I'd like us to build a six-axis collaborative arm for MIG welding and sell it from our catalogue to small metal shops. These places have one welder and no robot specialist. They bolt the arm to the welding table, lead the torch along a seam by hand once, and let it run brackets and pipe flanges while they work nearby. It ships as a set with a torch and a power source that stands beside it. Plan on 3,000 sets a year.

It should reach 850 mm and carry 5 kg at the flange, torch included. Every joint should do 180°/s and a full turn either way, so it can go round a pipe without unwinding, and it has to come back to the same point within 0.1 mm. Keep arm and torch under 25 kg so two people can set it up easily, and make it IP54 against grinding dust. Our control box is fixed: 48 V, 570 W at most. The table has four M8 threads on a 132 mm circle, and the tool face must be ISO 9409-1-50-4-M6. The torch runs 1.0 mm wire at 150 A, and none of that current may get into the arm. If the power fails, the arm must not fall. If someone knocks the torch, the arm has to stop and the torch has to go back where it was.

Factory cost should stay near €7,000 without the power source. We're a machining and assembly shop with 20 people on assembly, and I won't sign for any single tool above €40,000. A customer must be able to swap a wrist joint with hand tools, without reaming or matching parts.

The designer's answer:

**What 5 kg at full stretch asks**

The upper arm is 425 mm and the forearm 392.2 mm, so the wrist's first axis lies up to 817 mm from the shoulder. The tool face can stand another 141 mm from that axis (99.7 and 99.6 at right angles).

The worst load is 5 kg held 100 mm beyond the flange with everything level. Its lever is 817 + 223 = 1,040 mm, which gives 51 Nm at the shoulder. I estimate the arm's own weight at another 60 Nm, so the shoulder holds about 111 Nm. The first wrist joint holds 49 N × 0.223 m = 10.9 Nm, plus about 1.7 Nm of its own parts.

**Two joint sizes**

One joint size for all six axes would be simplest to stock. But the large joint's gear and motor weigh 2.66 kg and the small one's 0.67 kg. Three more large ones would add 6 kg and bring the arm to about 27 kg, over the limit. So base, shoulder and elbow share a joint of 116 mm diameter, rated 135 Nm and 150 Nm at peak. The wrist has three joints of 76 mm, rated 14 and 28 Nm.

Planetary gears are cheaper, but 3 arcminutes of backlash at 850 mm is 0.74 mm, against the 0.1 mm asked. I take strain wave gears of 101:1 in sizes 25 and 14, bought with their crossed roller bearings. At 180°/s the motor turns at 30 × 101 = 3,030 rpm.

With a gear efficiency of 65 %, the large motor gives 0.155 Nm/A × 16 A × 101 × 0.65 = 163 Nm at peak, and 137 Nm at 13.5 A. The small one gives 29 Nm at 3.2 A and 14.7 Nm at 1.6 A. The gears' mean ratings are 140 and 14 Nm.

**Wires through the middle**

Cables outside the arm would snag on clamps and work. Slip rings in six joints would turn without end, but they cost money and wear. The brief asks for only one turn each way, so the wires run through hollow shafts, with bores of 20 and 10.5 mm, and simply twist.

In a large joint a full turn is spread over 129 mm, or 2,790° per metre, where the wire bears 2,990. Both sizes have only 6 to 7 % in hand, so a life test in twist must confirm it. Each pole is split into several fine wires so that each twists by itself. A PA6 sleeve that turns with the output keeps them off the fast shaft.

**Holding without power**

A spring-applied disc brake holds at any angle, but one that holds the full motor torque is long and heavy. Here a hardened C45 star with six spokes sits on the motor shaft, and a small spring-extended solenoid drops its catch between the spokes.

The star is pinched between bronze washers so that it slips before the gear breaks: 2 faces × 0.2 × 300 N × 15 mm = 1.8 Nm, or 182 Nm at the joint. Forced back against the gear's friction too, it gives at 182 / 0.65 = 280 Nm, where the gear bears 369 Nm for a moment. The small ones hold 34 Nm. The price is that a joint may sag by one spoke pitch, 60°/101 = 0.6°, before it is caught.

**Housings, tubes and seams**

Each housing is a tee with the motor in its barrel and the neighbour on its side port. Milled from solid, a large one would start as a block of about 4.9 kg. Pressure die casting can't form the room where barrel and port meet, as its steel cores couldn't be drawn out. Gravity die casting in A356 with a sand core can, with barrel walls of about 3 mm, but its tool has still to be quoted against the €40,000 limit. Fits, teeth and holes are then machined.

The two long links are extruded 6061 tube, sawn and welded to turned ends. At 150 Nm the upper tube, 86 mm across with a 3 mm wall, sees 150,000 / 15,700 = 10 MPa, where 6061 softened by welding yields at about 115, so it is sized for stiffness.

The elbow bend puts the forearm's centreline 131 mm beside the upper arm's. The tubes can therefore pass each other with 50 mm between them.

Six seams have 16 face teeth each and are drawn together by a two-piece vee clamp with two M5 screws. The teeth carry torque even if the clamp slips: 150 Nm at 43.5 mm radius is 3.4 kN over 112 mm² of flank, or 31 MPa. The four slimmer wrist seams have no room for a clamp. A collar closes on a spigot with six radial M3 screws, and three 4 mm dowels carry the torque. The dowel holes in our own pieces lie within 0.015 mm, and the dowels have a puller thread. But three of these seams meet a bought gear's output ring, whose holes have no such tolerance in the model yet. Its drawing must set one before a wrist can change without fitting.

Rubber bands cover the seams, and foam gaskets lie under the PC-ABS lids.

**Feeling a hand on the torch**

Motor current shows a hand's push only through a gear that loses a third of the torque. So a force sensor sits behind the tool face: a 5 mm disc of 7075 with three gauged spokes.

**A torch that may be knocked**

A rigid bracket would bend the torch or lose its place. Instead six springs press three domed studs into three hardened vees. Each spring gives 14 N/mm × 5.5 mm = 77 N, about 460 N in all. The studs stand on a 17 mm radius, so the torch tips at 460 × 8.5 mm = 3.9 Nm over two studs, or 7.8 Nm over one. A switch opens as it moves, and it drops back into the same six contacts.

The torch is a bought air-cooled neck rated 150 A, with its conductor insulated all the way. A phenolic disc between mount and tool face is the second barrier.

**Building and mending it**

The stator is bonded into its housing. Shaft, rear bearing, end plate and rotor are built onto the gear, and this cartridge goes in as one, held by eleven M4 or seven M3 screws. Brake, board and wire plate stack up behind it under the lid, where they can also be reached for service. Both sizes follow the same steps.

The arm is then joined from the foot outward, with the wires threaded, tied and plugged joint by joint, and the lids close it. The torch mount is built and tested on the bench and held by three set screws.

**Against the brief**

- Reach 850 mm: met, with 958 mm from the shoulder axis to the tool face at full stretch.
- Payload 5 kg: met for joint torque with its centre 100 mm beyond the flange, at 111 of 135 Nm and 12.6 of 14 Nm. Link weights are estimates, and the strength of the sensor's spokes is to be tested.
- 180°/s: missed with full load at full stretch, wherever the torch's speed is capped and as the arm folds, otherwise to be tested. Lifting full load at full stretch takes 111 × 3.14 / 0.65 = 536 W in one joint, before motor losses. The controller will have to slow such moves to stay in 570 W. As the box is fixed, can you accept that?
- A full turn each way: missed by the shoulder and the elbow, met by the other four joints on their own. The upper arm meets the table, and the folded forearm meets the shoulder at about 160°. Is that enough for you? Going round an upright pipe takes a full turn of the last wrist joint only. The wires' life in twist and the wrist's turns with the hose pack on are to be tested. There are no hard stops, so the controller must keep count for the wires' sake.
- Return within 0.1 mm: to be tested, also after a knock.
- Under 25 kg: met, 21.2 kg with mount and torch.
- IP54: to be tested.
- Supply, table and tool face: met. The controller holds the arm to 570 W, the foot has four 8.5 mm holes on 132 mm, and the flange follows the standard.
- 1.0 mm wire at 150 A: met by the neck's rating. The power source is ordered to match, for 150 A and with a feeder for 1.0 mm wire. Neither order states a duty cycle yet, and both need one that suits long runs.
- No current in the arm: missed with a loose work lead, otherwise to be tested. The neck's own insulation is 0.55 mm thick, and the second barrier is thinnest at the 1.2 mm plastic cap over each insulator screw. The foot stands bare on the welding table, so with a loose work lead, return current could take its earth wire. It must be insulated from table and bolts, which isn't in the model yet.
- No fall without power: met at rest, with a sag. The brake holds 182 Nm against 111, but the shoulder alone may let the load drop 11 mm first. A power cut during a fast move is to be tested.
- Knocked torch: missed in a fast crash, otherwise to be tested. It gives 6 mm head-on, or 10° sideways, which is 35 mm at a tip 200 mm from its seats. Both are less than the arm needs to stop in a fast crash, as 180°/s at full stretch is 3 m/s. The controller must cap the torch's speed in every direction so that the arm stops within what the mount gives; the caps are to be measured and will slow approaches and long swings.
- Leading by hand and working beside people: missed as the arm folds, otherwise to be tested with the controller. A hand or arm can be caught between the tubes, or where the forearm meets the shoulder. The controller must limit force and speed as the arm folds, to values still to be measured, which slows those moves. The sensor behind the tool face can't feel such a pinch, so it must also be tested whether motor current shows it in time. People nearby need a screen from the arc and fume extraction, and the set has neither: do the shops?
- Wrist swap: to be tested with exchanged parts, once the output ring's dowel holes have their tolerance. A new joint must be zeroed.
- Twenty assemblers: to be tested. They have about 11 hours per arm.
- €7,000 and €40,000 per tool: not costed. Bought parts, hours and tools have to be priced before release. Two joint sizes, cast housings, sawn tube and the small brake solenoid serve them.

I haven't yet put the limits for the torch and the folding arm, the foot's insulation or the tolerance of the output rings' dowel holes into the model that follows, and all four hold up its release.

design.py (build123d, millimetres) builds the pieces and their assembly, and ends with product, the parts list, where each made piece names the folder of its shop programs. Its other words: bodies: what moves as one, the first standing still; joins: how the copies of a body hold; joints: a tree, each at 0 in the pose drawn; stops: copies that meet at the end of a range; couples: gears, screws, belts and cables; followers: pushed along until they touch; springs: their two ends; order: each copy with the way it comes from, and how far; show: about six seconds of the product at work; stands: false if it is held, hung or bolted down; mounted: what a wall, door or bench holds; beside: lies by the product; yearly: how many are made in a year; spec: the ratings, loads, sizes and flows of such a product; drives: what moves each axis; tools: tool points with their payload; harnesses: wires and cables with their ends, holds and runs, cut to length; tolerances: datums, sizes and fits that matter, by piece. Part 1 of 3:

FILE: design.py
"""Six-axis collaborative arm of 850 mm reach and 5 kg payload, with collision mount, MIG torch and welder."""
from math import acos, asin, atan2, cos, hypot, pi, radians, sin, sqrt, tan
from types import SimpleNamespace as Sizes

from build123d import *


# ---------------------------------------------------------------- axes
SHOULDER_HEIGHT, UPPER_ARM, FOREARM = 162.5, 425, 392.2
SHOULDER_STEP, ELBOW_STEP = 138, 131
WRIST_1_STEP = 133.3 - (SHOULDER_STEP - ELBOW_STEP)
WRIST_2_STEP, TOOL_FACE = 99.7, 99.6
AXES = ["base", "shoulder", "elbow", "wrist 1", "wrist 2", "wrist 3"]
POSE = [-90, -45, -108, -116, 59, 0]  # from the controller's zero
TRAVEL, SPEED, RATIO = 360, 180, 101

# ---------------------------------------------------------------- fits and threads
# On the radius: pilot play, play of a centring spigot, glue line, interference, the same of a dowel, bearing seat, snap bead
SLIP, CENTRED, BOND, PRESS, TIGHT, K5, BARB = 0.05, 0.01, 0.02, 0.02, 0.01, 0.004, 0.4
LEAD_IN = 0.5
DOWEL_POSITION = 0.015  # diameter of the zone for the axis of a hole in a set of dowels
PITCH = {2: 0.4, 3: 0.5, 4: 0.7, 5: 0.8, 6: 1}
CLEAR = {2: 2.4, 3: 3.4, 4: 4.5, 5: 5.5, 6: 6.6}
SINK = 2.24  # ISO 10642 head, in thread diameters
CAST_STOCK = 1.2

# ---------------------------------------------------------------- joint modules
# A joint's origin is where its port's axis crosses its own: +z toward the lid, +x toward the port.
# The pairs outer_ring, teeth and stack are (from, to) along z
LARGE = Sizes(
    name="Large", r=58, seam=-73, port=65, port_wall=9, band=13, rated=135, peak=150,
    gear_r=55, outer_ring=(-52, -32), brim=-28.7, spigot=2, shoulder=-24, web=8, bolt_r=51, bolt=(4, 35), holes=12, head_angle=2,
    ring_r=42.5, flex_r=31, teeth=(-64, -54), roller_r=43, roller=6, seal=4.5, track_r=45.7, gear_end=-77,
    front=(45, 58, 7), front_z=-73, rear=(30, 47, 9), rear_z=-36, bearings=("6809", "6906"), boss_r=28, preload_r=19.5,
    stator_r=42.5, rotor_r=25.5, stack=(-17, 10), turns=4, slots=18, poles=16, cup_wall=4, motor_leads=20, lead_pitch=2.1, lead_notch=11,
    bore_r=10, seat_r=14, collar_r=17, brake_r=12.5, flats=23, brake_z=14.5, shim_r=17.5, washer=1, star=2, star_r=36, hub_r=21, spoke=6, wave=3, clip=1.2, groove_r=11.95,
    code_r=12, code_hub=25, code_out=21, catch=(32, 270), plunger=5, nose=(8, 0.75), coil=(16, 18),
    bracket=4, bracket_r=48, bracket_screw=(4, 12), bracket_eye=4.5, bracket_rib=9, bracket_seat=12,
    posts=(45, 135, 225, 315), post_r=50.5, post_z=17, mid_post=8, top_posts=(15, 0, 0, 15), board_flat=42, plate_r=21, plate_hole=12, tab=13, tie_x=46, bundle=2, strands=3,
    sleeve_r=9.4, sleeve_wall=1.3, funnel=7, sleeve_hole=17.5, sleeve_slot=45, wear_wall=1.6,
    rim_z=35.5, lid_top=69.5, lid_tilt=5, crown=4, lid_wall=2.5, lid_screw=12, well_floor=5.5,
    plugs={"J1": (-33, -10, 0), "J2": (17, -35, 90), "J3": (-12, 33, 0), "J4": (33, -10, 90), "J5": (38, 14, 270), "J6": (0, -48, 180), "J7": (38, -21, 90), "J8": (-17, -35, 270)})
SMALL = Sizes(
    name="Small", r=38, seam=-49, port=50.7, port_wall=4, band=8, rated=14, peak=28,
    gear_r=35, outer_ring=(-36, -23), brim=-20.6, spigot=1.4, shoulder=-18, web=6, bolt_r=32, bolt=(3, 25), holes=8, head_angle=12,
    ring_r=25, flex_r=18, teeth=(-42, -36), roller_r=26.3, roller=3.5, seal=3.3, track_r=28.8, gear_end=-53,
    front=(20, 32, 7), front_z=-50, rear=(17, 26, 5), rear_z=-24.5, bearings=("6804", "6803"), boss_r=16, preload_r=10.2,
    stator_r=25, rotor_r=14, stack=(-11, 1), turns=4, slots=12, poles=10, cup_wall=3, motor_leads=25, lead_pitch=1.4, lead_notch=8,
    bore_r=5.25, seat_r=8, collar_r=9.5, brake_r=7, flats=12.5, brake_z=7.5, shim_r=10, washer=0.5, star=1.5, star_r=24, hub_r=13, spoke=4, wave=1.5, clip=1, groove_r=6.7,
    code_r=6.5, code_hub=14, code_out=11, catch=(21, 135), plunger=3.5, nose=(6, 0.5), coil=(12, 15),
    bracket=3, bracket_r=30, bracket_screw=(3, 10), bracket_eye=3.3, bracket_rib=7, bracket_seat=9,
    posts=(60, 180, 300), post_r=30.5, post_z=6, mid_post=15, top_posts=(8, 8, 8), board_flat=25, plate_r=13, plate_hole=8.5, tab=9, tie_x=30.5, bundle=1.5, strands=2,
    sleeve_r=4.85, sleeve_wall=1, funnel=3.5, sleeve_hole=9, sleeve_slot=70, wear_wall=1.1,
    rim_z=22.5, lid_top=56.5, lid_tilt=0, crown=4, lid_wall=2, lid_screw=6, well_floor=1.8,
    plugs={"J1": (-16, -15, 0), "J2": (-2.5, -19, 0), "J3": (4, 27, 0), "J4": (18.5, -6.5, 0), "J5": (21.5, 10, 270), "J6": (-7, 26, 180), "J7": (22, -15.5, 90)})
JOINTS = [LARGE] * 3 + [SMALL] * 3
LONG_PORT = WRIST_1_STEP + SMALL.seam
WALL, GEAR_WALL, GEAR_PLAY = 3, 4, 0.2  # the gear lies free in its bore, centred by the end plate
BLEND = 0.5  # the tee's blend at its tightest
RIM_SLOPE, RIM_BEAD, RIM_HEIGHT = 23, 1.8, 4
LID_DRAFT, LID_ROUND, WELL = 2, 10, 6.6
LID_PANELS = [(115, 180, 0.9, 44, 8), (125, 158, 1.2, 30, 2)]  # wrist lids: from and to in degrees, rise, top, run-out
RIM_GAP, WEAR_LIP, LID_WASHER = 0.8, 1, 0.5
GASKET, GASKET_GAP, WEAR_SKIRT = 3, 2, 3  # the foam, the room that the lid's rebate leaves it, and the wear ring's seat
PRELOAD, LEAD_HOLE = 2, -15  # height of the bearings' wave washer; the one hole of the gear's circle that takes a lead and no screw
LOW_POST, POST_FLATS, POST_STUD = 15, 5, 6
BOARD, BOARD_HOLE, PLATE = 1.6, 3.2, 2
TAB = Sizes(width=7, waist=4, notch=3, head=3, corner=1)  # a cable tie of 2.5 lies in the waist, between the tab's shoulders and its head
READ_HEAD = Sizes(length=14, width=4.8, height=3.5, holes=9)
SPI = "+3V3 GND SCK MISO MOSI CS".split()
SPOKES, ROLLERS, CATCH_GAP, SLEEVE_RIM = 6, 36, 0.7, 2.6
SLEEVE_SNAP = Sizes(angles=(60, 180, 300), barb=3, slot=1, flat=0.6)  # widths of barbs and slots, and depth of the flat that sinks the gate
BRAKE_SHIM = 0.5  # picked from 0.1 to 1 to set the brake's slip torque
BRACKET_SPREAD, BRACKET_GAP = 15, 0.5  # from the catch to its bracket's screws in degrees, and from the star to the bracket
CODE = Sizes(collar=3, wall=0.8, screw=4, gap=0.7, chip=2.5)  # motor encoder: hub, set screw, gap to the board, chip beside the magnet's rim
for j in (LARGE, SMALL):
    j.mouth = j.seam + j.band / 2 + WEAR_LIP
    j.star_z = j.brake_z + j.washer
    j.wave_z = j.star_z + j.star + j.washer
    j.clip_z = j.wave_z + j.wave + BRAKE_SHIM
    j.board_z = j.post_z + LOW_POST
    j.board_r = j.r - WALL - 0.6
    j.plate_z = j.board_z + BOARD + j.mid_post
    j.tie_z = j.plate_z + PLATE + j.tab - TAB.head - TAB.notch / 2
    j.lip_r = j.front[1] / 2 - 2.5
    j.stroke = CATCH_GAP + j.star + 0.3
    j.brim_r = j.bolt_r - j.bolt[0]
    j.code_ring = (j.code_hub + CODE.collar, j.board_z - CODE.gap)
    j.bracket_z = j.star_z + j.star + BRACKET_GAP
    j.bracket_angles = [j.catch[1] + side * BRACKET_SPREAD for side in (-1, 1)]
    j.bracket_depth = j.bracket_screw[1] - j.bracket + 3
    j.bolt_angles = [LEAD_HOLE + k * 360 / j.holes for k in range(1, j.holes)]
    j.bolt_depth = j.outer_ring[0] + j.bolt[1] - j.shoulder + 2.2

# ---------------------------------------------------------------- seams and tubes
WIDE = Sizes(r=LARGE.r, tube_r=43, wall=3)
NARROW = Sizes(r=50, tube_r=37.5, wall=2.5)
for k in (WIDE, NARROW):  # V-flanges under the flat rings
    k.rim, k.neck, k.pilot, k.window, k.clamp_r, k.screw_x = k.r - 12, k.r - 18, k.r - 23, k.r - 26, k.r - 1.5, k.r - 7
FLANGE_RIM, FLANGE_SLOPE, FLANGE_ROOT, PILOT = 2.4, 0.25, 1, 4
WIDE.end_wall, NARROW.end_wall = 8, 10  # under the elbow bend's flanges
DOGS, DOG_WIDTH, DOG_LENGTH, DOG_HEIGHT, DOG_PLAY = 16, 8, 5, 1.4, 0.1
CLAMP_WIDTH, CLAMP_GAP, CLAMP_SEAT, CLAMP_POCKET, CLAMP_THREAD, CLAMP_EDGE = 12, 1.2, 6, 9, 10.5, 2.2
SPIGOT_R, COLLAR_R, BUTTON_SEAT, SUNK_SEAT = 29, 34.5, 32, 34.3  # screwed wrist seams
SUNK_ANGLES, BUTTON_ANGLES = (90, 270), (30, 150, 210, 330)
# The screws close the collar on its spigot; three radial dowels carry torque and tilt in shear, at most 720 N each at 28 Nm of both
SEAM_DOWEL = Sizes(d=4, length=12, seat=COLLAR_R, depth=7, angles=(0, 120, 240))
LIP = Sizes(press=0.5, reach=1.5, root=1.15, tip=(0.35, 0.3), free=1.2, edge=0.7, stretch=0.012, proud=0.3, wrap=1.5)  # of the flat rings
FLARE, FLARE_END, TUBE_PLUG, PLUG_END = 30, 23, 8, 9
UPPER_TUBE = UPPER_ARM - 2 * (LARGE.port + FLARE)
FOREARM_TUBE = FOREARM - LARGE.port - FLARE - SMALL.port - PLUG_END

# ---------------------------------------------------------------- foot
FOOT = Sizes(r=74.5, skirt=20, cone=76, top=SHOULDER_HEIGHT + LARGE.seam, bolt_r=66, bolt=8.5, recess_z=22, recess_r=7.9, recess_angle=115,
             room_r=48.5, ceiling=72, cover_r=60, cover=2.5, seat=2.8, seal_r=50, cord=1.5, groove=(2, 1.15), screw_r=55, dowel=8,
             socket_z=17, socket_y=70.5, earth=(0, -42), clip=(0, 42))
INLET = Sizes(thread=20, pitch=1.5, depth=9, tapped=13, seat=29, flats=24, nose=23, length=24)  # M23 hybrid connector
CLIP = Sizes(bore=3.4, strap=0.8, width=8, reach=7)
CORNERS = (45, 135, 225, 315)

# ---------------------------------------------------------------- tool end, in the frame of wrist 3
ISO_9409 = Sizes(spigot_r=31.5, recess_r=15.75, depth=6.5, circle_r=25, dowel=6)  # ISO 9409-1-50-4-M6
SENSOR = Sizes(r=37.5, front=-85.8, back=-87, socket_z=-65, flat=34.5, flat_width=12, dimple_r=4, seal_r=35, cord=1.5,
               room_r=27.5, ledge=(-78, -72), ledge_r=19, seat=-75, flexure=5, flexure_r=29, hub_r=14.5, window=6, spoke=5,
               ring_screws=24, hub_screws=10, board_r=27, board_screws=23, board_post=2, pin_r=4)
OUTLET = Sizes(thread=8, depth=6, flats=9, length=7, cap=10.5, cap_top=11.5)  # M8 connector, IEC 61076-2-104
SENSOR_SPOKES, BOARD_ANGLES, RING_ANGLES = (0, 120, 240), (60, 240), range(30, 360, 60)
HUB_DOWELS, RING_DOWELS = Sizes(d=4, length=10, angles=(90, 180)), Sizes(d=3, length=10, angles=(180, 300))  # on the screws' circles
TOOL_PLUGS = {"J1": (15.75, -13.5, 270), "J2": (-11, 1.5, 90), "J3": (18.75, 8.25, 180)}
TOOL_NETS, GAUGE_NETS = "AI2 AI3 DI1 DI0 +24V DO1 DO0 GND".split(), "+BRIDGE G1 G2 G3 G4 G5 G6 HALF GND".split()
GAUGE_HOLE, FOIL = (17, 0, 7), 0.3
TOOL_TIE = Sizes(y=-7.5, holes=5.5, d=2.8)  # the bridge in the tool board that the arm's wires are tied to

# ---------------------------------------------------------------- collision mount and torch: z from the tool face outward
MOUNT = Sizes(disc_r=33, disc=7.5, base_r=30, base=14, ring_r=27, ring=18, body_r=25.5, body=53, front=55,
              boot=(28, 54.5, 68), boot_r=27.5, stem_r=13, stem=85, set_screw=79.5, nut_r=13.5, nut=97.5, flutes=12,
              floor=3, well=11, cap=1.2, bore_r=20.5, spigot=26, screw_r=23, screw_seat=11, wall=50, bead=(31, 34, 0.8), stretch=1.25,
              spring_r=13, spring=(10, 1.6), spring_z=17, spring_seat=2, post_r=7, stop=35, plate=(41, 46), plate_r=20, room_r=5,
              pin=(3, 18), stop_pin=(18.3, 90), notch=5, notch_r=17.5, dowel=180, nose=22, nose_end=93, shank_r=6, shank=75,
              switch=19, switch_head=2, socket=90, socket_flat=29.5, cross_z=10.75, slot=4, slot_z=16)
RELIEF = Sizes(width=12, start=27, depth=2)  # in the insulator's rim, for the 7 nut of an M5 plug
STUD = Sizes(head=6, dome=4, height=1.8, shank=3, length=3, circle_r=17, angles=(30, 150, 270))
SEAT = Sizes(bore_r=14.5, face=46.5, vee=120, groove=1.5, notch=3.2)  # the hardened ring in whose three vees the studs rest
SEAT.apex = MOUNT.plate[1] + STUD.height - STUD.dome + STUD.dome / sin(radians(SEAT.vee / 2))
HUB = Sizes(r=18, length=6, screw_r=11, screws=(30, 150, 270), set_screws=(60, 200, 320), dimple=4, pull=0.25)
KEY = Sizes(width=3, reach=7.5, length=4)  # it clocks the neck in its holder
MOUNT_SCREWS, MOUNT_SEATS, NOSE_PITCH = (0, 120, 240), range(0, 360, 60), 1
# Six springs of 14 N/mm press with 465 N: the torch leaves its seats at 4 to 7.9 Nm, or 20 to 39 N at its tip, and gives 6 mm or 10 degrees
SPRING_FITTED, SPRING_FREE, SPRING_COILS = MOUNT.plate[0] + MOUNT.spring_seat - MOUNT.spring_z, 31.5, 8
NECK = Sizes(r=4.75, sleeve=116, rings=(108, 112), start=178, bend_r=50, bend=35, lead=5, nozzle=48)
FEED = Sizes(side=100, start=155, bend_r=60, bend=35, lead=38, web=(106, 122), length=28)  # the neck's tail, which takes the hose pack
LAYERS = Sizes(liner=(0.75, 1.5), conductor=(2, 3.5), insulation=(3.5, NECK.r - 0.7))
NOZZLE = Sizes(r=6.1, knee=36, wall=0.5, bore_r=5.1, outlet_r=4, thread=11, pitch=1)  # just wide enough for 2 of air round a standard M5 tip
FRONT = Sizes(flange=3, shoulder=12, stud=(6, 0.75, 5), collar_r=3.9, holder_r=3.3, gas=21, end=34, tip=(5, 5, 18))  # from the jacket's end

# ---------------------------------------------------------------- welder
WELDER = Sizes(at=(206, -150, 0), width=190, length=500, height=340, handle=402, end=28, panel=(84, 208), port=(58, 85), sockets=(122, 156),
               cap=(16, 30), rails=[(18, 14), (330, 18)], buttons=[(-42, -28), (42, -28), (0, -26), (-42, 26), (42, 26)], screws=(70, 190))


# ================================================================ drawing aids
class Round(float):
    """As the third value of a profile's point it rounds that corner; a plain number chamfers it."""


def corners(points):
    """A closed profile as (start, middle of the arc or None, end) for each of its lines and arcs."""
    marks = []
    for before, point, after in zip([points[-1], *points], points, [*points[1:], points[0]]):
        at = Vector(point[:2])
        if len(point) == 2:
            marks.append((at, None))
            continue
        back, ahead = (Vector(before[:2]) - at).normalized(), (Vector(after[:2]) - at).normalized()
        half, size = acos(back.dot(ahead)) / 2, point[2]
        leg = size / tan(half) if isinstance(size, Round) else size
        middle = at + (back + ahead).normalized() * (size / sin(half) - size) if isinstance(size, Round) else None
        marks += [(at + back * leg, middle), (at + ahead * leg, None)]
    return [(a, middle, b) for (a, middle), (b, _) in zip(marks, [*marks[1:], marks[0]]) if (b - a).length > 1e-6]


def outline(points, plane=Plane.XY):
    return plane * Face(Wire([Edge.make_three_point_arc(a, m, b) if m else Edge.make_line(a, b) for a, m, b in corners(points)]))


def section(points):
    """Half the section of a round piece, from (radius, z) points."""
    return outline(points, Plane.XZ)


def ring(inner, outer, low, high):
    return [(inner, low), (outer, low), (outer, high), (inner, high)]


def spun(points):
    return Solid.revolve(section(points), 360, Axis.Z)


def polar(radius, angle, z=0):
    return radius * cos(radians(angle)), radius * sin(radians(angle)), z


def circle_of(radius, angles, z=0, down=False):
    return [Pos(polar(radius, a, z)) * Rot(180 * down, 0, 0) for a in angles]


def radial(radius, angles, z=0):
    """Places round the axis whose z points outward."""
    return [Pos(0, 0, z) * Rot(0, 0, a) * along_x(radius) for a in angles]


def along_x(x):
    return Pos(x, 0, 0) * Rot(0, 90, 0)


def level(z):
    return Plane.XY.offset(z)


def rim_plane(j, lift=0):
    slope = radians(RIM_SLOPE)
    return Plane((0, 0, j.rim_z + lift / cos(slope)), x_dir=(cos(slope), 0, sin(slope)), z_dir=(-sin(slope), 0, cos(slope)))


def tee(r, c, low, high, reach):
    """A barrel along z and a branch along x, both of radius r, swept into each other within c of their crossing."""
    bow = c * (1 - sqrt(0.5))
    arc = Edge.make_three_point_arc
    faces = [Face.extrude(arc((0, r, -c), (-r, 0, -c), (0, -r, -c)), (0, 0, 2 * c))]
    ends = [(Wire([arc((c, r, 0), (c, 0, s * r), (c, -r, 0)) for s in (1, -1)]), Vector(reach - c, 0, 0))]
    for s, end in ((1, high), (-1, low)):
        front = arc((0, r, s * c), (r, 0, s * c), (0, -r, s * c))
        faces.append(Face.revolve(front, 90, Axis((c, 0, s * c), (0, -s, 0))))
        faces.append(Face(Wire([arc((0, s * r, c), (bow, s * r, bow), (c, s * r, 0)), arc((c, s * r, 0), (bow, s * r, -bow), (0, s * r, -c)),
                                Edge.make_line((0, s * r, -c), (0, s * r, c))])))
        ends.append((Wire([front, arc((0, r, s * c), (-r, 0, s * c), (0, -r, s * c))]), Vector(0, 0, end - s * c)))
    for mouth, way in ends:
        faces += [Face.extrude(edge, way) for edge in mouth.edges() if way.length > 1e-6] + [Pos(way) * Face(mouth)]
    return Solid(Shell(faces))


# ================================================================ seams
def v_flange(k):
    """From the shoulder under a flat ring to the rim of the flange; the flanges meet at 0."""
    return [(k.neck, -LARGE.band / 2, Round(FLANGE_ROOT)), (k.neck, -FLANGE_RIM - FLANGE_SLOPE * (k.rim - k.neck), Round(FLANGE_ROOT)), (k.rim, -FLANGE_RIM)]


def socket_profile(k, dogs=0):
    """The flange with the bore; dogs is the height of the ridge that its teeth are cut from."""
    ridge = [(k.rim, dogs), (k.rim - DOG_LENGTH, dogs), (k.rim - DOG_LENGTH, 0)] if dogs else [(k.rim, 0)]
    return [*v_flange(k), *ridge, (k.pilot, 0, LEAD_IN), (k.pilot, -PILOT - 1)]


def pilot_profile(k):
    return [*v_flange(k), (k.rim, 0), (k.pilot - SLIP, 0), (k.pilot - SLIP, PILOT, LEAD_IN)]


def collar_profile():
    end = SMALL.band / 2 - 0.1
    return [(COLLAR_R, -SMALL.band / 2), (COLLAR_R, end), (SPIGOT_R, end, LEAD_IN), (SPIGOT_R, -SMALL.band / 2)]


def dog_teeth(k):
    with BuildPart() as teeth:
        with BuildSketch():
            with PolarLocations(k.rim, DOGS):
                Rectangle(3 * DOG_LENGTH, DOG_WIDTH)
            Circle(k.rim, mode=Mode.INTERSECT)
            Circle(k.rim - DOG_LENGTH, mode=Mode.SUBTRACT)
        extrude(amount=DOG_HEIGHT)
    return teeth.part


def toothed_socket(k):
    with BuildPart() as flange:
        root = [(0, -LARGE.band / 2 - 0.4), (k.rim, -LARGE.band / 2 - 0.4), (k.rim, -LARGE.band / 2)]
        revolve(section([*socket_profile(k), (0, -PILOT - 1), *root]))
        add(dog_teeth(k))
    return flange.part


def dog_notches(k):
    with BuildPart() as notches:
        with BuildSketch():
            with PolarLocations(k.rim, DOGS):
                SlotCenterToCenter(2 * DOG_LENGTH, DOG_WIDTH + DOG_PLAY)
        extrude(amount=-DOG_HEIGHT - 2 * DOG_PLAY)
    return notches.part


def screwed_collar():
    with BuildPart() as collar:
        revolve(section(collar_profile()))
        with Locations(radial(SUNK_SEAT, SUNK_ANGLES)):
            CounterSinkHole(CLEAR[3] / 2, 3 * SINK / 2, 10, 90)
        with Locations(radial(COLLAR_R, BUTTON_ANGLES)):
            CounterBoreHole(CLEAR[3] / 2, 3, COLLAR_R - BUTTON_SEAT, 10)
        with Locations(radial(COLLAR_R, SEAM_DOWEL.angles)):
            Hole(SEAM_DOWEL.d / 2 - TIGHT, 10)
    return collar.part


def clamp_profile(k):
    half, bore, root = CLAMP_WIDTH / 2, k.neck + 1, k.rim + 0.4
    groove = [(r, FLANGE_RIM + FLANGE_SLOPE * (k.rim - r)) for r in (bore, root)]
    return [(bore, -half), (k.clamp_r, -half, CLAMP_EDGE), (k.clamp_r, half, CLAMP_EDGE), (bore, half), *groove, *[(r, -z) for r, z in groove[::-1]]]


def make_clamp_half(k):
    with BuildPart() as half:
        revolve(section(clamp_profile(k)))
        split(bisect_by=Plane.ZX.offset(CLAMP_GAP / 2))
        with BuildSketch(Plane(clamp_screw(k) * Pos(5, 0))):
            SlotCenterToCenter(10, CLAMP_POCKET)
        extrude(amount=k.r, mode=Mode.SUBTRACT)
        with Locations(clamp_screw(k)):
            Hole(CLEAR[5] / 2, CLAMP_SEAT)
        with Locations(Pos(-k.screw_x, CLAMP_GAP / 2, 0) * Rot(90, 0, 0)):
            Hole(2.5, CLAMP_THREAD + 1.5)
    return half.part


def flat_ring_profile(seat, outer, band, wrap):
    """A band with a thin, greased lip at each edge, which slants outward like a V-ring's and is bent back by the face beside it.
    wrap is how far the edges reach down a clamp's chamfers. It is drawn as moulded, so stretch and press show as overlap."""
    face, foot, slack = band / 2, seat - wrap, round(LIP.stretch * seat, 1)
    crest, heel = (foot + LIP.reach, face + LIP.press), face - LIP.free
    edge = [(outer + LIP.proud, face - LIP.edge), (foot + LIP.root, heel - 0.1), (crest[0] + LIP.tip[0], crest[1] - LIP.tip[1]), crest, (foot, heel),
            *[(seat, heel - wrap)] * (wrap > 0)]
    return [(r - slack, side * z) for side in (-1, 1) for r, z in edge[::side]]


def make_flat_ring(*sizes):
    with BuildPart() as flat:
        revolve(section(flat_ring_profile(*sizes)))
    return flat.part


FLAT_RINGS = {"Large": (WIDE.clamp_r, WIDE.r, LARGE.band, LIP.wrap), "Forearm": (NARROW.clamp_r, NARROW.r, LARGE.band, LIP.wrap),
              "Small": (COLLAR_R, SMALL.r, SMALL.band, 0)}


def snap_bead(r, top):
    """On a skirt that is pushed upward into a bore: a square catch under a ramp."""
    return [(r, top - 1.2), (r + BARB, top - 1.2), (r + BARB, top - 0.7), (r - 0.1, top)]


def snap_groove(r, top):
    return ring(r, r + BARB + 0.1, top - 1.4, top)


def wear_ring_profile(j):
    bore, top = j.gear_r + GEAR_PLAY, j.mouth + WEAR_SKIRT
    return [(bore - j.wear_wall, j.mouth - WEAR_LIP), (j.r - 0.2, j.mouth - WEAR_LIP), (j.r - 0.2, j.mouth), (bore, j.mouth), *snap_bead(bore, top), (bore - j.wear_wall + 0.05, top)]


def make_wear_ring(j):
    with BuildPart() as wear:
        revolve(section(wear_ring_profile(j)))
    return wear.part


# ================================================================ foot, tubes and bend
def foot_profile(dogs=0):
    flange = [(r, z + FOOT.top, *rest) for r, z, *rest in socket_profile(WIDE, dogs)]
    return [(FOOT.cover_r, 0), (FOOT.r, 0, 0.8), (FOOT.r, FOOT.skirt, Round(3)), (WIDE.r, FOOT.cone, Round(10)), (WIDE.r, FOOT.top - LARGE.band / 2, 0.3),
            *flange, (WIDE.window, FOOT.top - PILOT - 1), (WIDE.window, FOOT.ceiling, 1), (FOOT.room_r, FOOT.ceiling, Round(2)),
            (FOOT.room_r, FOOT.seat), (FOOT.cover_r, FOOT.seat)]


def recess_outline():
    """The vee round a foot bolt on +x; it takes an M8 washer ISO 7089 or ISO 7092."""
    half = radians(FOOT.recess_angle / 2)
    tip, leg = FOOT.bolt_r - FOOT.recess_r / sin(half), 36
    return [(tip, 0, Round(FOOT.recess_r)), *[(tip + leg * cos(half), s * leg * sin(half)) for s in (-1, 1)]]


def make_foot():
    with BuildPart() as foot:
        revolve(section(foot_profile()))
        add(Pos(0, 0, FOOT.top) * dog_teeth(WIDE))
        for angle in CORNERS:
            extrude(outline(recess_outline(), level(FOOT.recess_z).rotated((0, 0, angle))), FOOT.cone, dir=(0, 0, 1), mode=Mode.SUBTRACT)
        with Locations(circle_of(FOOT.bolt_r, CORNERS)):
            Hole(FOOT.bolt / 2, FOOT.recess_z)
        with Locations(circle_of(FOOT.screw_r, CORNERS)):
            Hole(1.5, 11)
        with BuildSketch():  # a hole and a slot for the locating pins, on the bolts' circle
            with Locations((FOOT.bolt_r, 0)):
                Circle(FOOT.dowel / 2)
            with Locations((-FOOT.bolt_r, 0)):
                SlotCenterToCenter(2, FOOT.dowel)
        extrude(amount=9, mode=Mode.SUBTRACT)
        with Locations([(*at, FOOT.ceiling) for at in (FOOT.earth, FOOT.clip)]):
            Hole(1.5, 7.5)
        with Locations(radial(FOOT.r, [90], FOOT.socket_z)):
            CounterBoreHole(INLET.thread / 2, INLET.seat / 2, FOOT.r - FOOT.socket_y, FOOT.r - FOOT.socket_y + INLET.tapped)
            Hole((INLET.thread - INLET.pitch) / 2, 30)
        revolve(section(ring(FOOT.seal_r, FOOT.seal_r + FOOT.groove[0], FOOT.seat, FOOT.seat + FOOT.groove[1])), mode=Mode.SUBTRACT)
    return foot.part


def make_foot_cover():
    with BuildPart() as cover:
        with BuildSketch():
            Circle(FOOT.cover_r - 0.3)
        extrude(amount=FOOT.cover)
        with Locations(circle_of(FOOT.screw_r, CORNERS, down=True)):
            CounterSinkHole(CLEAR[3] / 2, 3 * SINK / 2, FOOT.cover, 90)
    return cover.part


def make_cable_clip():
    outer = CLIP.bore / 2 + CLIP.strap
    with BuildPart() as clip:
        with BuildSketch(Plane.YZ):
            with Locations((-CLIP.reach, 0)):
                Rectangle(CLIP.reach + 3.5, 2 * CLIP.strap, align=Align.MIN)
            with Locations((-CLIP.reach, outer)):
                Circle(outer)
                Circle(CLIP.bore / 2, mode=Mode.SUBTRACT)
        extrude(amount=CLIP.width / 2, both=True)
        Hole(CLEAR[3] / 2)
    return clip.part


def flare_profile(k):
    plug, end = k.tube_r - k.wall - 0.15, -FLARE - TUBE_PLUG
    return [(plug - 2.5, end), (plug, end, LEAD_IN), (plug, -FLARE), (k.tube_r, -FLARE), (k.tube_r, -FLARE_END, Round(8)), (k.r, -9.5, Round(1.5)),
            (k.r, -LARGE.band / 2, 0.3), *pilot_profile(k), (k.window, PILOT, LEAD_IN), (k.window, -10), (plug - 2.5, -18)]


def make_flare(k):
    with BuildPart() as flare:
        revolve(section(flare_profile(k)))
        add(dog_notches(k), mode=Mode.SUBTRACT)
    return flare.part


def forearm_end_profile():
    half, plug, end = SMALL.band / 2, NARROW.tube_r - NARROW.wall - 0.15, -PLUG_END - TUBE_PLUG
    return [(plug - 2.5, end), (plug, end, LEAD_IN), (plug, -PLUG_END), (NARROW.tube_r, -PLUG_END), (NARROW.tube_r, -half, 0.3), (SPIGOT_R - CENTRED, -half),
            (SPIGOT_R - CENTRED, half, LEAD_IN), (SPIGOT_R - 8, half, 1), (SPIGOT_R - 8, -PLUG_END, 1), (plug - 2.5, -PLUG_END, Round(1))]


FOREARM_DOWELS = radial(SPIGOT_R, [180 - angle for angle in SEAM_DOWEL.angles])  # this spigot faces its collar


def make_forearm_end():
    with BuildPart() as end:
        revolve(section(forearm_end_profile()))
        with Locations(radial(SPIGOT_R, SUNK_ANGLES + BUTTON_ANGLES)):
            Hole(1.5, 9)
        with Locations(FOREARM_DOWELS):
            Hole(SEAM_DOWEL.d / 2, 9)
    return end.part


def make_tube(k, length):
    with BuildPart() as tube:
        with BuildSketch():
            Circle(k.tube_r)
            Circle(k.tube_r - k.wall, mode=Mode.SUBTRACT)
        extrude(amount=length)
    return tube.part


BEND_PORTS = [(WIDE, Pos(0, 0, ELBOW_STEP + LARGE.seam)), (NARROW, along_x(LARGE.port))]
BEND_HEEL = Vector(LARGE.port - LARGE.band / 2, 0, ELBOW_STEP + LARGE.seam - LARGE.band / 2)


def bend_body(wall=0):
    """Circles that fan about the inner corner and narrow from the elbow to the forearm; the first and the last are centred on their flanges."""
    circles = []
    for step in range(9):
        t = step / 8
        ease, out = t * t * (3 - 2 * t), Vector(-cos(t * pi / 2), 0, -sin(t * pi / 2))
        r, centre = WIDE.r + (NARROW.r - WIDE.r) * ease, BEND_HEEL.X + (BEND_HEEL.Z - BEND_HEEL.X) * ease
        circles.append(Wire.make_circle(r - wall, Plane(BEND_HEEL + out * centre, x_dir=-out, z_dir=(-out.Z, 0, out.X))))
    return Solid.make_loft(circles)


def bend_room():
    with BuildPart() as room:
        add(bend_body(GEAR_WALL))
        for k, place in BEND_PORTS:
            split(bisect_by=Plane(place).offset(-LARGE.band / 2 - k.end_wall), keep=Keep.BOTTOM)
        for k, place in BEND_PORTS:
            with BuildSketch(Plane(place)):
                Circle(k.window)
            extrude(amount=-LARGE.band / 2 - k.end_wall - 1)
    return room.part


def make_elbow_bend():
    with BuildPart() as bend:
        add(bend_body())
        for k, place in BEND_PORTS:
            add(place * toothed_socket(k))
        add(bend_room(), mode=Mode.SUBTRACT)
    return bend.part


# ================================================================ housings and lids
def housing_body(j, port, stock=0):
    with BuildPart() as body:
        add(tee(j.r, j.r + BLEND, j.mouth - stock, j.r + 10, port - j.band / 2))
        split(bisect_by=rim_plane(j, stock), keep=Keep.BOTTOM)
    return body.part


def housing_room(j, port):
    """All that the sand core forms: the gear room, and above the web the room round the motor cup, with its window to the port."""
    c, end, floor = j.r + BLEND, port - j.band / 2 - j.port_wall, j.shoulder + j.web
    with BuildPart() as room:
        add(tee(j.r - WALL, c, -c, j.r + 25, port).split(level(floor)))
        add(tee(j.r - GEAR_WALL, c, j.mouth - 20, c, port).split(level(j.shoulder - CAST_STOCK), Keep.BOTTOM))
        split(bisect_by=Plane.YZ.offset(end), keep=Keep.BOTTOM)
        if end < j.gear_r:
            revolve(section(ring(0, j.r - GEAR_WALL + 0.1, j.mouth - 20, j.shoulder - CAST_STOCK)))
        with BuildSketch(Plane.YZ.offset(j.r - 10)):
            Circle(WIDE.window if j is LARGE else SPIGOT_R - 5)
            split(bisect_by=Plane.ZX.offset(floor))
        extrude(amount=port + 30 - j.r)
        cup = j.stator_r + j.cup_wall
        revolve(section([(0, floor - 1), (cup, floor - 1), (cup - 0.4, j.stack[1] + 2), (0, j.stack[1] + 2)]), mode=Mode.SUBTRACT)
        # ribs from the cup to the wall carry the standoffs and the brake's bracket
        for radius, angles, width, top in ((j.post_r, j.posts, 7, j.post_z), (j.bracket_r, j.bracket_angles, j.bracket_rib, j.bracket_z)):
            with BuildSketch(level(floor - 1)):
                with Locations([Rot(0, 0, angle) * Pos(radius + 20, 0) for angle in angles]):
                    SlotCenterToCenter(40, width)
            extrude(amount=top + CAST_STOCK - floor + 1, mode=Mode.SUBTRACT)
            with BuildSketch(level(floor - 1)):
                with Locations([Rot(0, 0, angle) * Pos((radius + j.stator_r) / 2, 0) for angle in angles]):
                    Rectangle(radius - j.stator_r, width - 2)
            extrude(amount=j.stack[1] - floor + 1, mode=Mode.SUBTRACT)
        revolve(section(ring(0, j.stator_r - CAST_STOCK, j.shoulder - 5, j.stack[1] + 5)))
        with BuildSketch(level(j.stack[1] - 1)):  # the motor's leads pass the cup's stop lip by this notch
            with PolarLocations(j.stator_r, 1, j.motor_leads):
                Rectangle(2 * j.cup_wall + 1, j.lead_notch)
        extrude(amount=5)
    return room.part


def housing_bore(j):
    """The turned inside: gear bore, shoulder, and the seat of end plate and stator."""
    bore = j.gear_r + GEAR_PLAY
    return [(bore + LEAD_IN, j.mouth), (bore, j.mouth + LEAD_IN), (bore, j.shoulder), (j.stator_r, j.shoulder, LEAD_IN), (j.stator_r, j.stack[1]), (0, j.stack[1])]


def make_housing(j, port):
    with BuildPart() as housing:
        add(housing_body(j, port))
        add(along_x(port) * (toothed_socket(WIDE) if j is LARGE else screwed_collar()))
        add(housing_room(j, port), mode=Mode.SUBTRACT)
        revolve(section([*housing_bore(j), (0, j.mouth)]), mode=Mode.SUBTRACT)
        revolve(section(snap_groove(j.gear_r + GEAR_PLAY, j.mouth + WEAR_SKIRT)), mode=Mode.SUBTRACT)
        with BuildSketch(level(j.shoulder)):
            with Locations(circle_of(j.bolt_r, j.bolt_angles)):
                Circle(j.bolt[0] / 2)
            with Locations(polar(j.bolt_r, LEAD_HOLE)):
                Circle(CLEAR[j.bolt[0]] / 2)
        extrude(amount=j.bolt_depth, mode=Mode.SUBTRACT)
        with Locations(circle_of(j.post_r, j.posts, j.post_z + 2)):
            Cylinder(4, 4, mode=Mode.SUBTRACT)
            Hole(1.5, POST_STUD + 4)
        with Locations(circle_of(j.bracket_r, j.bracket_angles, j.bracket_z + 2)):
            Cylinder(j.bracket_seat / 2, 4, mode=Mode.SUBTRACT)
            Hole(j.bracket_screw[0] / 2, j.bracket_depth + 2)
    return housing.part


def lid_radius(j, z):
    return j.r + 0.4 - z * tan(radians(LID_DRAFT))


def lid_body(j, wall=0):
    """A drafted drum under a tilted, slightly crowned top."""
    reach, top = j.r + 15, j.lid_top - wall
    crown = Wire([Edge.make_bezier((0, 0, 0), (reach / 2, 0, 0), (reach, 0, -j.crown)),
                  *Wire.make_polygon([(reach, 0, -j.crown), (reach, 0, -100), (0, 0, -100), (0, 0, 0)], close=False).edges()])
    with BuildPart() as body:
        revolve(section([(0, 0), (lid_radius(j, 0) - wall, 0), (lid_radius(j, 100) - wall, 100), (0, 100)]))
        add(Pos(0, 0, top) * Rot(0, -j.lid_tilt, 0) * Solid.revolve(Face(crown), 360, Axis.Z), mode=Mode.INTERSECT)
        fillet(body.edges().filter_by(lambda edge: edge.bounding_box().min.Z > top / 2 and edge.length > 2 * j.r), LID_ROUND - wall)
    return body.part


def lid_seats(j):
    """Angle and level of each face that the lid is screwed onto."""
    return [(angle, j.plate_z + PLATE + length) for angle, length in zip(j.posts, j.top_posts)]


def screw_well(j, angle, z, width, taper):
    """A notch about a lid screw that opens outward and widens upward."""
    shapes = [outline([(-w, -w, Round(w - 0.01)), (12, -w), (12, w), (-w, w, Round(w - 0.01))], level(h)) for w, h in ((width / 2, 0), (width / 2 + taper, 20))]
    return Rot(0, 0, angle) * Pos(j.post_r, 0, z) * Solid.make_loft([shape.outer_wire() for shape in shapes], ruled=True)


def lid_panel(j, start, end, rise, top, run_out):
    """A swelling that grows out of the wall and ends in a slanted step."""
    sections = []
    for z, sunk in ((0, 0), (top, 0), (top + run_out, 3)):
        r = lid_radius(j, z) - sunk
        face = [polar(r - 0.3 + (rise + 0.3) * t, start + (end - start) * t, z) for t in (0, 0.5, 1)]
        sections.append(Wire([Edge.make_three_point_arc(*face), *Wire.make_polygon([face[2], polar(r - 3, end + 3, z), polar(r - 3, start, z), face[0]], close=False).edges()]))
    return Solid.make_loft(sections, ruled=True)


def lid_outside(j):
    with BuildPart() as lid:
        revolve(section([(0, 0), (j.r + RIM_BEAD + 0.6, 0), (j.r + RIM_BEAD - 1.2, 100), (0, 100)]))
        split(bisect_by=rim_plane(j, RIM_GAP + RIM_HEIGHT), keep=Keep.BOTTOM)
        fillet(lid.faces().filter_by(GeomType.PLANE).sort_by(Axis.Z)[-1].edges(), 1.2)
        add(lid_body(j))
        for panel in LID_PANELS * (j is SMALL):
            add(lid_panel(j, *panel))
        split(bisect_by=rim_plane(j, RIM_GAP))
        for angle, z in lid_seats(j):
            add(screw_well(j, angle, z + j.well_floor, WELL, 0.7), mode=Mode.SUBTRACT)
            with Locations(polar(j.post_r, angle, z)):
                Cone(CLEAR[3] / 2, CLEAR[3] / 2 + 0.1, j.well_floor, align=(Align.CENTER, Align.CENTER, Align.MIN), mode=Mode.SUBTRACT)
    return lid.part


def lid_room(j):
    with BuildPart() as room:
        revolve(section([(0, 0), (j.r + 0.6, 0), (j.r - 0.3, 100), (0, 100)]))  # rebate for the gasket
        split(bisect_by=rim_plane(j, GASKET_GAP), keep=Keep.BOTTOM)
        add(lid_body(j, j.lid_wall))
        for angle, z in lid_seats(j):
            add(screw_well(j, angle, z + max(j.well_floor - j.lid_wall, 0), WELL + 3.2, 0.7), mode=Mode.SUBTRACT)
            if j.well_floor > j.lid_wall:
                with Locations(polar(j.post_r, angle, z)):
                    Cone(2.9, 3, j.well_floor, align=(Align.CENTER, Align.CENTER, Align.MIN), mode=Mode.SUBTRACT)
                add(screw_well(j, angle, z + 0.5, 3, 0.4), mode=Mode.SUBTRACT)
    return room.part


def make_lid(j):
    with BuildPart() as lid:
        add(lid_outside(j))
        add(lid_room(j), mode=Mode.SUBTRACT)
    return lid.part


def gasket_ovals(j):
    return [(r / cos(radians(RIM_SLOPE)), r) for r in (j.r - 0.2, j.r - WALL - 0.3)]


def gasket_place(j):
    return rim_plane(j, GASKET_GAP / 2).location * Pos(0, 0, -GASKET / 2)


def make_gasket(j):
    outer, inner = gasket_ovals(j)
    with BuildPart() as gasket:
        with BuildSketch():
            Ellipse(*outer)
            Ellipse(*inner, mode=Mode.SUBTRACT)
        extrude(amount=GASKET)
    return gasket.part


# ================================================================ bought strain wave gear, without its teeth and the cam's oval
def race(j, side):
    """The vee of the crossed roller bearing, upward; side 1 is the outer ring's."""
    z, half, edge = (j.outer_ring[0] + j.seal + j.outer_ring[1] - 1) / 2, j.roller / sqrt(2) + 0.05, j.roller_r + 0.4 * side
    return [(edge, j.outer_ring[0] + j.seal + 0.2), (edge, z - half + 0.4), (j.roller_r + half * side, z), (edge, z + half - 0.4), (edge, j.outer_ring[1] - 1)]


def gear_holes(j):
    return circle_of(j.bolt_r, [*j.bolt_angles, LEAD_HOLE])


def read_head_place(j):
    return Rot(0, 0, j.head_angle) * Pos(j.track_r + 0.5 + READ_HEAD.width / 2, 0, j.outer_ring[0]) * Rot(180, 0, 0)


def read_head_holes(j):
    return [read_head_place(j) * Pos(0, s * READ_HEAD.holes / 2) for s in (-1, 1)]


def make_outer_ring(j):
    low, high = j.outer_ring
    seat = j.ring_r + j.seal
    with BuildPart() as outer:
        revolve(section([(j.gear_r, high), (j.gear_r, low, 0.2), (seat, low), (seat, low + j.seal + 0.2), *race(j, 1), (j.roller_r + 0.4, high)]))
        with Locations(gear_holes(j)):
            Hole(CLEAR[j.bolt[0]] / 2, j.r * 2)
        with Locations(read_head_holes(j)):
            Hole(1, 3.2)
    return outer.part


def make_output_ring(j):
    seat, bore = j.front[1] / 2, j.flex_r + 0.9
    if j is LARGE:
        flange = [*[(r, j.seam - z, *rest) for r, z, *rest in pilot_profile(WIDE)[::-1]], (j.ring_r, j.seam + j.band / 2)]
    else:
        flange = [(SPIGOT_R - CENTRED, j.gear_end, LEAD_IN), (SPIGOT_R - CENTRED, j.mouth), (j.ring_r, j.mouth)]
    with BuildPart() as output:
        revolve(section([(j.lip_r, j.gear_end, 0.3), *flange, (j.ring_r, j.outer_ring[0] + j.seal + 0.2), *race(j, -1), (bore + 1, j.outer_ring[1] - 1),
                         (bore + 1, j.teeth[1]), (bore, j.teeth[1]), (bore, j.teeth[0] - 0.5), (seat, j.teeth[0] - 0.5), (seat, j.front_z), (j.lip_r, j.front_z),
                         *snap_groove(j.lip_r, j.gear_end + SLEEVE_RIM)[::-1]]))
        if j is LARGE:
            add(Pos(0, 0, j.seam) * Rot(180, 0, 0) * dog_notches(WIDE), mode=Mode.SUBTRACT)
        else:
            with Locations(radial(SPIGOT_R, SUNK_ANGLES + BUTTON_ANGLES, j.seam)):
                Hole(1.5, 8.5)
            with Locations(radial(SPIGOT_R, SEAM_DOWEL.angles, j.seam)):
                Hole(SEAM_DOWEL.d / 2, SEAM_DOWEL.depth)
    return output.part


def make_rollers(j):
    z = race(j, 1)[2][1]
    with BuildPart() as rollers:
        revolve(section(ring(j.roller_r - 0.25, j.roller_r + 0.25, z - 0.3, z + 0.3)))
        with Locations([Rot(0, 0, (n + 0.5) * 360 / ROLLERS) * Pos(j.roller_r, 0, z) * Rot(0, 45 * (-1) ** n, 0) for n in range(ROLLERS)]):
            Cylinder(j.roller / 2, j.roller - 0.3)
    return rollers.part


def make_flexspline(j):
    top = j.outer_ring[1]
    with BuildPart() as hat:
        revolve(section([(j.flex_r, j.teeth[0]), (j.flex_r + 0.8, j.teeth[0]), (j.flex_r + 0.8, j.teeth[1]), (j.flex_r + 0.4, j.teeth[1] + 1),
                         (j.flex_r + 0.4, top, Round(0.6)), (j.gear_r, top), (j.gear_r, j.brim), (j.brim_r, j.brim), (j.brim_r, top + 0.4), (j.flex_r, top + 0.4, Round(1))]))
        with Locations(gear_holes(j)):
            Hole(CLEAR[j.bolt[0]] / 2, j.r * 2)
    return hat.part


def make_wave_generator(j):
    (low, high), hub, ball = j.teeth, j.front[0] / 2, j.roller
    outer = j.flex_r - 0.1
    cam = outer - 0.6 - ball
    with BuildPart() as generator:
        revolve(section([(j.seat_r, high, 0.3), (j.seat_r, low), (hub - 1.8, j.front_z + 3), (hub - 1.8, j.front_z + 0.2), (hub, j.front_z + 0.2),
                         (hub, j.front_z + j.front[2]), (hub + 1.2, j.front_z + j.front[2]), (hub + 1.2, low), (cam, low), (cam, high)]))
        revolve(section(ring(outer - 1, outer, low, high)))
        with Locations(circle_of(cam + ball / 2 - 0.2, range(10, 360, 20), (low + high) / 2)):
            Sphere(ball / 2, rotation=(0, 0, 45))
    return generator.part


def make_lip_seal(j):
    r, z = j.ring_r, j.outer_ring[0]
    with BuildPart() as seal:
        revolve(section([(r + 0.8, z), (r + j.seal, z), (r + j.seal, z + j.seal), (r + j.seal - 1, z + j.seal), (r + j.seal - 1, z + 1), (r + 1.5, z + 1),
                         (r + 0.9, z + j.seal - 0.4), (r, z + j.seal - 0.4), (r, z + j.seal - 1)]))
    return seal.part


def make_read_head():
    with BuildPart() as head:
        with BuildSketch():
            SlotOverall(READ_HEAD.length, READ_HEAD.width, rotation=90)
            with GridLocations(0, READ_HEAD.holes, 1, 2):
                Circle(CLEAR[2] / 2, mode=Mode.SUBTRACT)
        extrude(amount=READ_HEAD.height)
    return head.part


def make_ring(inner, outer, low, high):
    with BuildPart() as plain:
        revolve(section(ring(inner, outer, low, high)))
    return plain.part


def make_bearing_ring(sizes, outer):
    bore, outside, width = sizes
    part = bore / 2 + 0.16 * (outside - bore)
    with BuildPart() as bearing:
        if outer:
            revolve(section([(part + 0.05, 0), (outside / 2, 0, 0.3), (outside / 2, width, 0.3), (part + 0.05, width)]))
        else:
            revolve(section([(bore / 2, 0, 0.3), (part, 0), (part, width), (bore / 2, width, 0.3)]))
    return bearing.part


# ================================================================ shaft, motor, brake and board
def shaft_profile(j):
    cam, seat, rotor, code = j.seat_r + PRESS, j.rear[0] / 2 + K5, j.seat_r - BOND, j.code_r - BOND
    return [(j.bore_r, j.teeth[0], 0.3), (cam, j.teeth[0], LEAD_IN), (cam, j.teeth[1]), (j.collar_r, j.teeth[1], 0.3), (j.collar_r, j.rear_z, 0.2), (seat, j.rear_z),
            (seat, j.shoulder), (seat - 0.1, j.shoulder + 0.5), (seat - 0.1, j.stack[0]), (rotor, j.stack[0]), (rotor, j.brake_z, 0.3), (j.brake_r - SLIP, j.brake_z),
            (j.brake_r - SLIP, j.clip_z), (j.groove_r, j.clip_z), (j.groove_r, j.clip_z + j.clip + 0.05), (j.brake_r - SLIP, j.clip_z + j.clip + 0.05),
            (j.brake_r - SLIP, j.code_hub, 0.2), (code, j.code_hub), (code, j.code_ring[1], 0.3), (j.bore_r, j.code_ring[1], 0.3)]


def make_shaft(j):
    with BuildPart() as shaft:
        revolve(section(shaft_profile(j)))
        with BuildSketch(level(j.brake_z)):  # two flats drive the friction washers and the encoder's hub
            with GridLocations(j.flats + 4, 0, 2, 1):
                Rectangle(4, 2 * j.seat_r)
        extrude(amount=j.code_ring[1] - j.brake_z, mode=Mode.SUBTRACT)
    return shaft.part

def end_plate_profile(j):
    """One spigot centres it in the stator's bore; the other, turned in one set-up with the bearing's seat, centres the gear by the flexspline's brim."""
    seat, top, pilot, spigot = j.rear[1] / 2 + BOND, j.rear_z + j.rear[2] + PRELOAD, j.stator_r - SLIP, j.brim_r - CENTRED
    return [(seat, j.rear_z - 0.5, LEAD_IN), (j.boss_r, j.rear_z - 0.5, LEAD_IN), (j.boss_r, j.brim - j.spigot, Round(1)), (spigot, j.brim - j.spigot, 0.3), (spigot, j.brim),
            (j.gear_r, j.brim, 0.3), (j.gear_r, j.shoulder, LEAD_IN), (pilot, j.shoulder), (pilot, j.shoulder + 2, LEAD_IN),
            (j.preload_r, j.shoulder + 2), (j.preload_r, top), (seat, top)]


def make_end_plate(j):
    with BuildPart() as plate:
        revolve(section(end_plate_profile(j)))
        with Locations(gear_holes(j)):
            Hole(CLEAR[j.bolt[0]] / 2, j.r * 2)
    return plate.part


def make_stator(j):
    (low, high), bore, outer = j.stack, j.rotor_r + 0.5, j.stator_r - BOND
    with BuildPart() as stator:
        revolve(section([(bore, low), (outer, low), (outer, high, 0.3), (bore, high)]))
        with BuildSketch(level(low - j.turns)):  # a coil on each tooth; the leads rise along the axis between two of them
            with PolarLocations((bore + j.stator_r) / 2 - 0.4, j.slots, j.motor_leads + 180 / j.slots):
                Rectangle(j.stator_r - bore - 3.4, 5.2 * bore / j.slots)
        extrude(amount=high - low + 2 * j.turns)
        with BuildSketch(level(low)):
            with PolarLocations(bore, j.slots, j.motor_leads):
                Rectangle(2.4, 1)
        extrude(amount=high - low, mode=Mode.SUBTRACT)
    return stator.part


def make_rotor(j):
    low, high = j.stack
    with BuildPart() as rotor:
        revolve(section([(j.seat_r, low, 0.2), (j.rotor_r, low), (j.rotor_r, high), (j.seat_r, high)]))
        with BuildSketch(level(low)):  # gaps between the magnets
            with PolarLocations(j.rotor_r, j.poles):
                Rectangle(5, 1.2)
        extrude(amount=high - low, mode=Mode.SUBTRACT)
    return rotor.part


def star_outline(j):
    half, points = j.spoke / 2, []
    for n in range(SPOKES):
        spoke = [(j.hub_r, -half, 2), (j.star_r, -half, 1.2), (j.star_r, half, 1.2), (j.hub_r, half, 2)]
        points += [(*tuple(Vector(x, y).rotate(Axis.Z, n * 360 / SPOKES))[:2], Round(r)) for x, y, r in spoke]
    return points


def make_brake_star(j):
    with BuildPart() as star:
        extrude(outline(star_outline(j)), j.star, dir=(0, 0, 1))
        Hole(j.brake_r + 0.1)
    return star.part


def make_friction_washer(j):
    with BuildPart() as washer:
        with BuildSketch():
            Circle(j.shim_r)
        extrude(amount=j.washer)
        with BuildSketch():
            Circle(j.brake_r + SLIP)
            Rectangle(j.flats + 2 * SLIP, 2 * j.shim_r, mode=Mode.INTERSECT)
        extrude(amount=j.washer, mode=Mode.SUBTRACT)
    return washer.part


def make_retaining_ring(j):
    with BuildPart() as clip:
        with BuildSketch():
            Circle(j.brake_r + 2.2 * j.clip)
            Circle(j.groove_r, mode=Mode.SUBTRACT)
            with Locations((j.brake_r, 0)):
                Rectangle(8, 2, mode=Mode.SUBTRACT)
        extrude(amount=j.clip)
    return clip.part


def code_screw(j):
    return radial(j.flats / 2 + CODE.screw, [0], j.code_hub + CODE.collar / 2)[0]


def make_encoder_hub(j):
    (low, high), collar, seat = j.code_ring, j.code_r + CODE.screw, j.code_r + CODE.wall
    with BuildPart() as hub:
        revolve(section([(j.code_r, j.code_hub), (collar, j.code_hub, 0.2), (collar, low), (seat, low), (seat, high), (j.code_r, high)]))
        with Locations(code_screw(j)):
            Hole(1, CODE.screw)
    return hub.part


def bracket_face(j):
    """With the catch on +x: two eyes for the screws, and the solenoid's seat."""
    (x, y, _), eye, seat = polar(j.bracket_r, BRACKET_SPREAD), j.bracket_eye, j.coil[0] / 2
    flank = atan2(y, x - j.catch[0]) - asin((seat - eye) / hypot(x - j.catch[0], y))
    tip, back = j.catch[0] - seat / sin(flank), x + eye
    return outline([(tip, 0, Round(seat)), *[(back, side * (back - tip) * tan(flank), Round(eye)) for side in (-1, 1)]])


def make_brake_bracket(j):
    """It guides the catch just above the star, and leads its load and the coil's heat into the housing."""
    with BuildPart() as bracket:
        extrude(bracket_face(j), j.bracket, dir=(0, 0, 1))
        with Locations((j.catch[0], 0)):
            Hole(j.nose[0] / 2)
        with Locations(circle_of(j.bracket_r, (-BRACKET_SPREAD, BRACKET_SPREAD))):
            Hole(j.bracket_screw[0] / 2 + 0.1)
    return bracket.part


def make_solenoid(j):
    (across, high), guide, end = j.coil, j.plunger / 2 + 0.05, -j.bracket
    with BuildPart() as solenoid:
        revolve(section([(guide, end), (j.nose[0] / 2, end), (j.nose[0] / 2, 0), (across / 2, 0), (across / 2, high, 0.5), (0, high), (0, high - 3),
                         (guide + 1, high - 3), (guide + 1, high - 9 - j.stroke), (guide, high - 9 - j.stroke)]))
    return solenoid.part


def make_catch(j):
    """The solenoid's plunger, pulled in."""
    r, top, tip = j.plunger / 2, j.coil[1] - 3, CATCH_GAP - BRACKET_GAP - j.bracket
    with BuildPart() as catch:
        revolve(section([(0, tip), (r, tip, 0.3), (r, top - 6), (r + 1, top - 6), (r + 1, top), (0, top)]))
    return catch.part


def board_holes(j):
    """Place and diameter: sleeve, solenoid, standoffs."""
    return [((0, 0), j.sleeve_hole), (polar(*j.catch)[:2], j.coil[0] + 1.5), *[(polar(j.post_r, a)[:2], BOARD_HOLE) for a in j.posts]]


def make_drive_board(j):
    with BuildPart() as board:
        with BuildSketch():
            Circle(j.board_r)
            split(bisect_by=Plane.YZ.offset(j.board_flat), keep=Keep.BOTTOM)
            for at, d in board_holes(j):
                with Locations(at):
                    Circle(d / 2, mode=Mode.SUBTRACT)
        extrude(amount=BOARD)
    return board.part


def tab_roots(j):
    """Where the two tie tabs leave the wire plate: over the shaft, and over the port."""
    return [x - j.bundle - 2 * PLATE for x in (0, j.tie_x)]


def wire_plate_face(j):
    inner, outer = tab_roots(j)
    with BuildSketch() as face:
        Circle(j.plate_r)
        for angle in j.posts:
            with Locations(Rot(0, 0, angle) * Pos(j.post_r / 2, 0)):
                SlotCenterToCenter(j.post_r, 7.2)
        with Locations((outer / 2, 0)):
            Rectangle(outer, TAB.width)
        fillet(face.vertices().filter_by(lambda v: abs(hypot(v.X, v.Y) - j.plate_r) < 0.01), 3)
        Circle(j.plate_hole, mode=Mode.SUBTRACT)
        with Locations((inner, 0)):
            Rectangle(j.plate_hole + inner + 1, TAB.width, align=(Align.MAX, Align.CENTER))
        with Locations(circle_of(j.post_r, j.posts)):
            Circle(1.6, mode=Mode.SUBTRACT)
    return face.sketch


def tab_face(length):
    """A tie tab that runs along x from the origin."""
    with BuildSketch() as face:
        Rectangle(length, TAB.width, align=(Align.MIN, Align.CENTER))
        fillet(face.vertices().group_by(Axis.X)[-1], TAB.corner)
        with Locations([(length - TAB.head - TAB.notch / 2, side * (TAB.waist + TAB.notch) / 2) for side in (-1, 1)]):
            Circle(TAB.notch / 2, mode=Mode.SUBTRACT)
    return face.sketch


def make_wire_plate(j):
    with BuildPart() as plate:
        extrude(wire_plate_face(j), PLATE)
        for x in tab_roots(j):
            root = outline(ring(-TAB.width / 2, TAB.width / 2, 0, PLATE), Plane.YZ.offset(x))
            revolve(root, Axis((x, 0, 2 * PLATE), (0, -1, 0)), 90)
            extrude(Plane((x + PLATE, 0, 2 * PLATE), x_dir=(0, 0, 1), z_dir=(1, 0, 0)) * tab_face(j.tab - PLATE), PLATE)
    return plate.part


def sleeve_profile(j):
    low, top, wall, rim = j.gear_end + 0.2, j.board_z + BOARD + 1, j.sleeve_wall, j.gear_end + SLEEVE_RIM
    tip = j.sleeve_r - (top - low) * tan(radians(0.55))
    return [(j.sleeve_r - wall, low, Round(j.funnel)), (j.lip_r - SLIP, low), (j.lip_r - SLIP, rim), (j.lip_r - wall, rim), (j.lip_r - wall, low + wall),
            (j.sleeve_r, low + wall, Round(j.funnel - wall)), (tip, top), (tip - wall, top)]


def make_wire_sleeve(j):
    """Three barbs catch in the output ring's groove. A slot behind each frees the rim from the flange, so that it gives under a thumb."""
    profile, snap = sleeve_profile(j), SLEEVE_SNAP
    low, (inner, rim) = profile[0][1], profile[3]
    bead, width, flat = snap_bead(j.lip_r, rim), snap.barb / j.lip_r * 180 / pi, j.lip_r - snap.flat
    with BuildPart() as sleeve:
        revolve(section(profile))
        with BuildSketch(level(rim)):  # the rim runs straight at the gate, whose stub so stays clear of the bore
            Circle(flat)
            split(bisect_by=Plane.YZ.offset(flat - j.sleeve_wall))
        extrude(amount=low - rim)
        split(bisect_by=Plane.YZ.offset(flat), keep=Keep.BOTTOM)
        for angle in snap.angles:
            revolve(Rot(0, 0, angle - width / 2) * section([(flat, bead[0][1]), *bead[1:], (flat, rim)]), Axis.Z, width)
        with BuildSketch(level(low)):
            for angle in snap.angles:
                SlotArc(Edge.make_three_point_arc(*[polar(inner - snap.slot / 2, angle + side * j.sleeve_slot / 2) for side in (-1, 0, 1)]), snap.slot)
        extrude(amount=j.sleeve_wall, dir=(0, 0, 1), mode=Mode.SUBTRACT)
    return sleeve.part


# ================================================================ force sensor and tool flange
def sensor_body_profile():
    s, floor = SENSOR, SMALL.gear_end
    collar = [(r, z + SMALL.seam, *rest) for r, z, *rest in collar_profile()]
    return [(s.flexure_r, s.back + 0.4, LEAD_IN), (s.seal_r, s.back + 0.4), (s.seal_r, s.front), (s.r, s.front, 0.3), (s.r, floor, 0.2), *collar, (s.room_r, floor),
            (s.room_r, s.ledge[1]), (s.ledge_r, s.ledge[1], 0.3), (s.ledge_r, s.ledge[0] + 1.5), (s.ledge_r + 1.5, s.ledge[0]), (s.flexure_r, s.ledge[0])]


def make_sensor_body():
    s = SENSOR
    with BuildPart() as body:
        revolve(section(sensor_body_profile()))
        split(bisect_by=level(SMALL.gear_end), keep=Keep.BOTTOM)
        add(Pos(0, 0, SMALL.seam) * screwed_collar())
        with Locations(circle_of(s.ring_screws, RING_ANGLES, s.ledge[1])):
            CounterBoreHole(CLEAR[3] / 2, 3, s.ledge[1] - s.seat, 7)
        with Locations(circle_of(s.board_screws, BOARD_ANGLES, s.ledge[1])):
            Hole(1.5, 7)
        with Locations(circle_of(s.ring_screws, RING_DOWELS.angles, s.ledge[1])):
            Hole(RING_DOWELS.d / 2, 7)
        with Locations(radial(s.flat, [180], s.socket_z)):
            Box(s.flat_width, s.r, 4, align=(Align.CENTER, Align.CENTER, Align.MIN), mode=Mode.SUBTRACT)
            Hole(4, 10)
    return body.part


def flexure_profile():
    s = SENSOR
    low, high = s.ledge[0] - s.flexure, s.ledge[0]
    return [(s.pin_r, low, LEAD_IN), (s.flexure_r - SLIP, low, 0.3), (s.flexure_r - SLIP, high, LEAD_IN), (s.pin_r, high)]


def flexure_window():
    """Radius of the windows' middle line, and the angle from a spoke to the centre of a window's end."""
    radius = SENSOR.hub_r + SENSOR.window / 2
    return radius, (SENSOR.spoke + SENSOR.window) / 2 / radius * 180 / pi
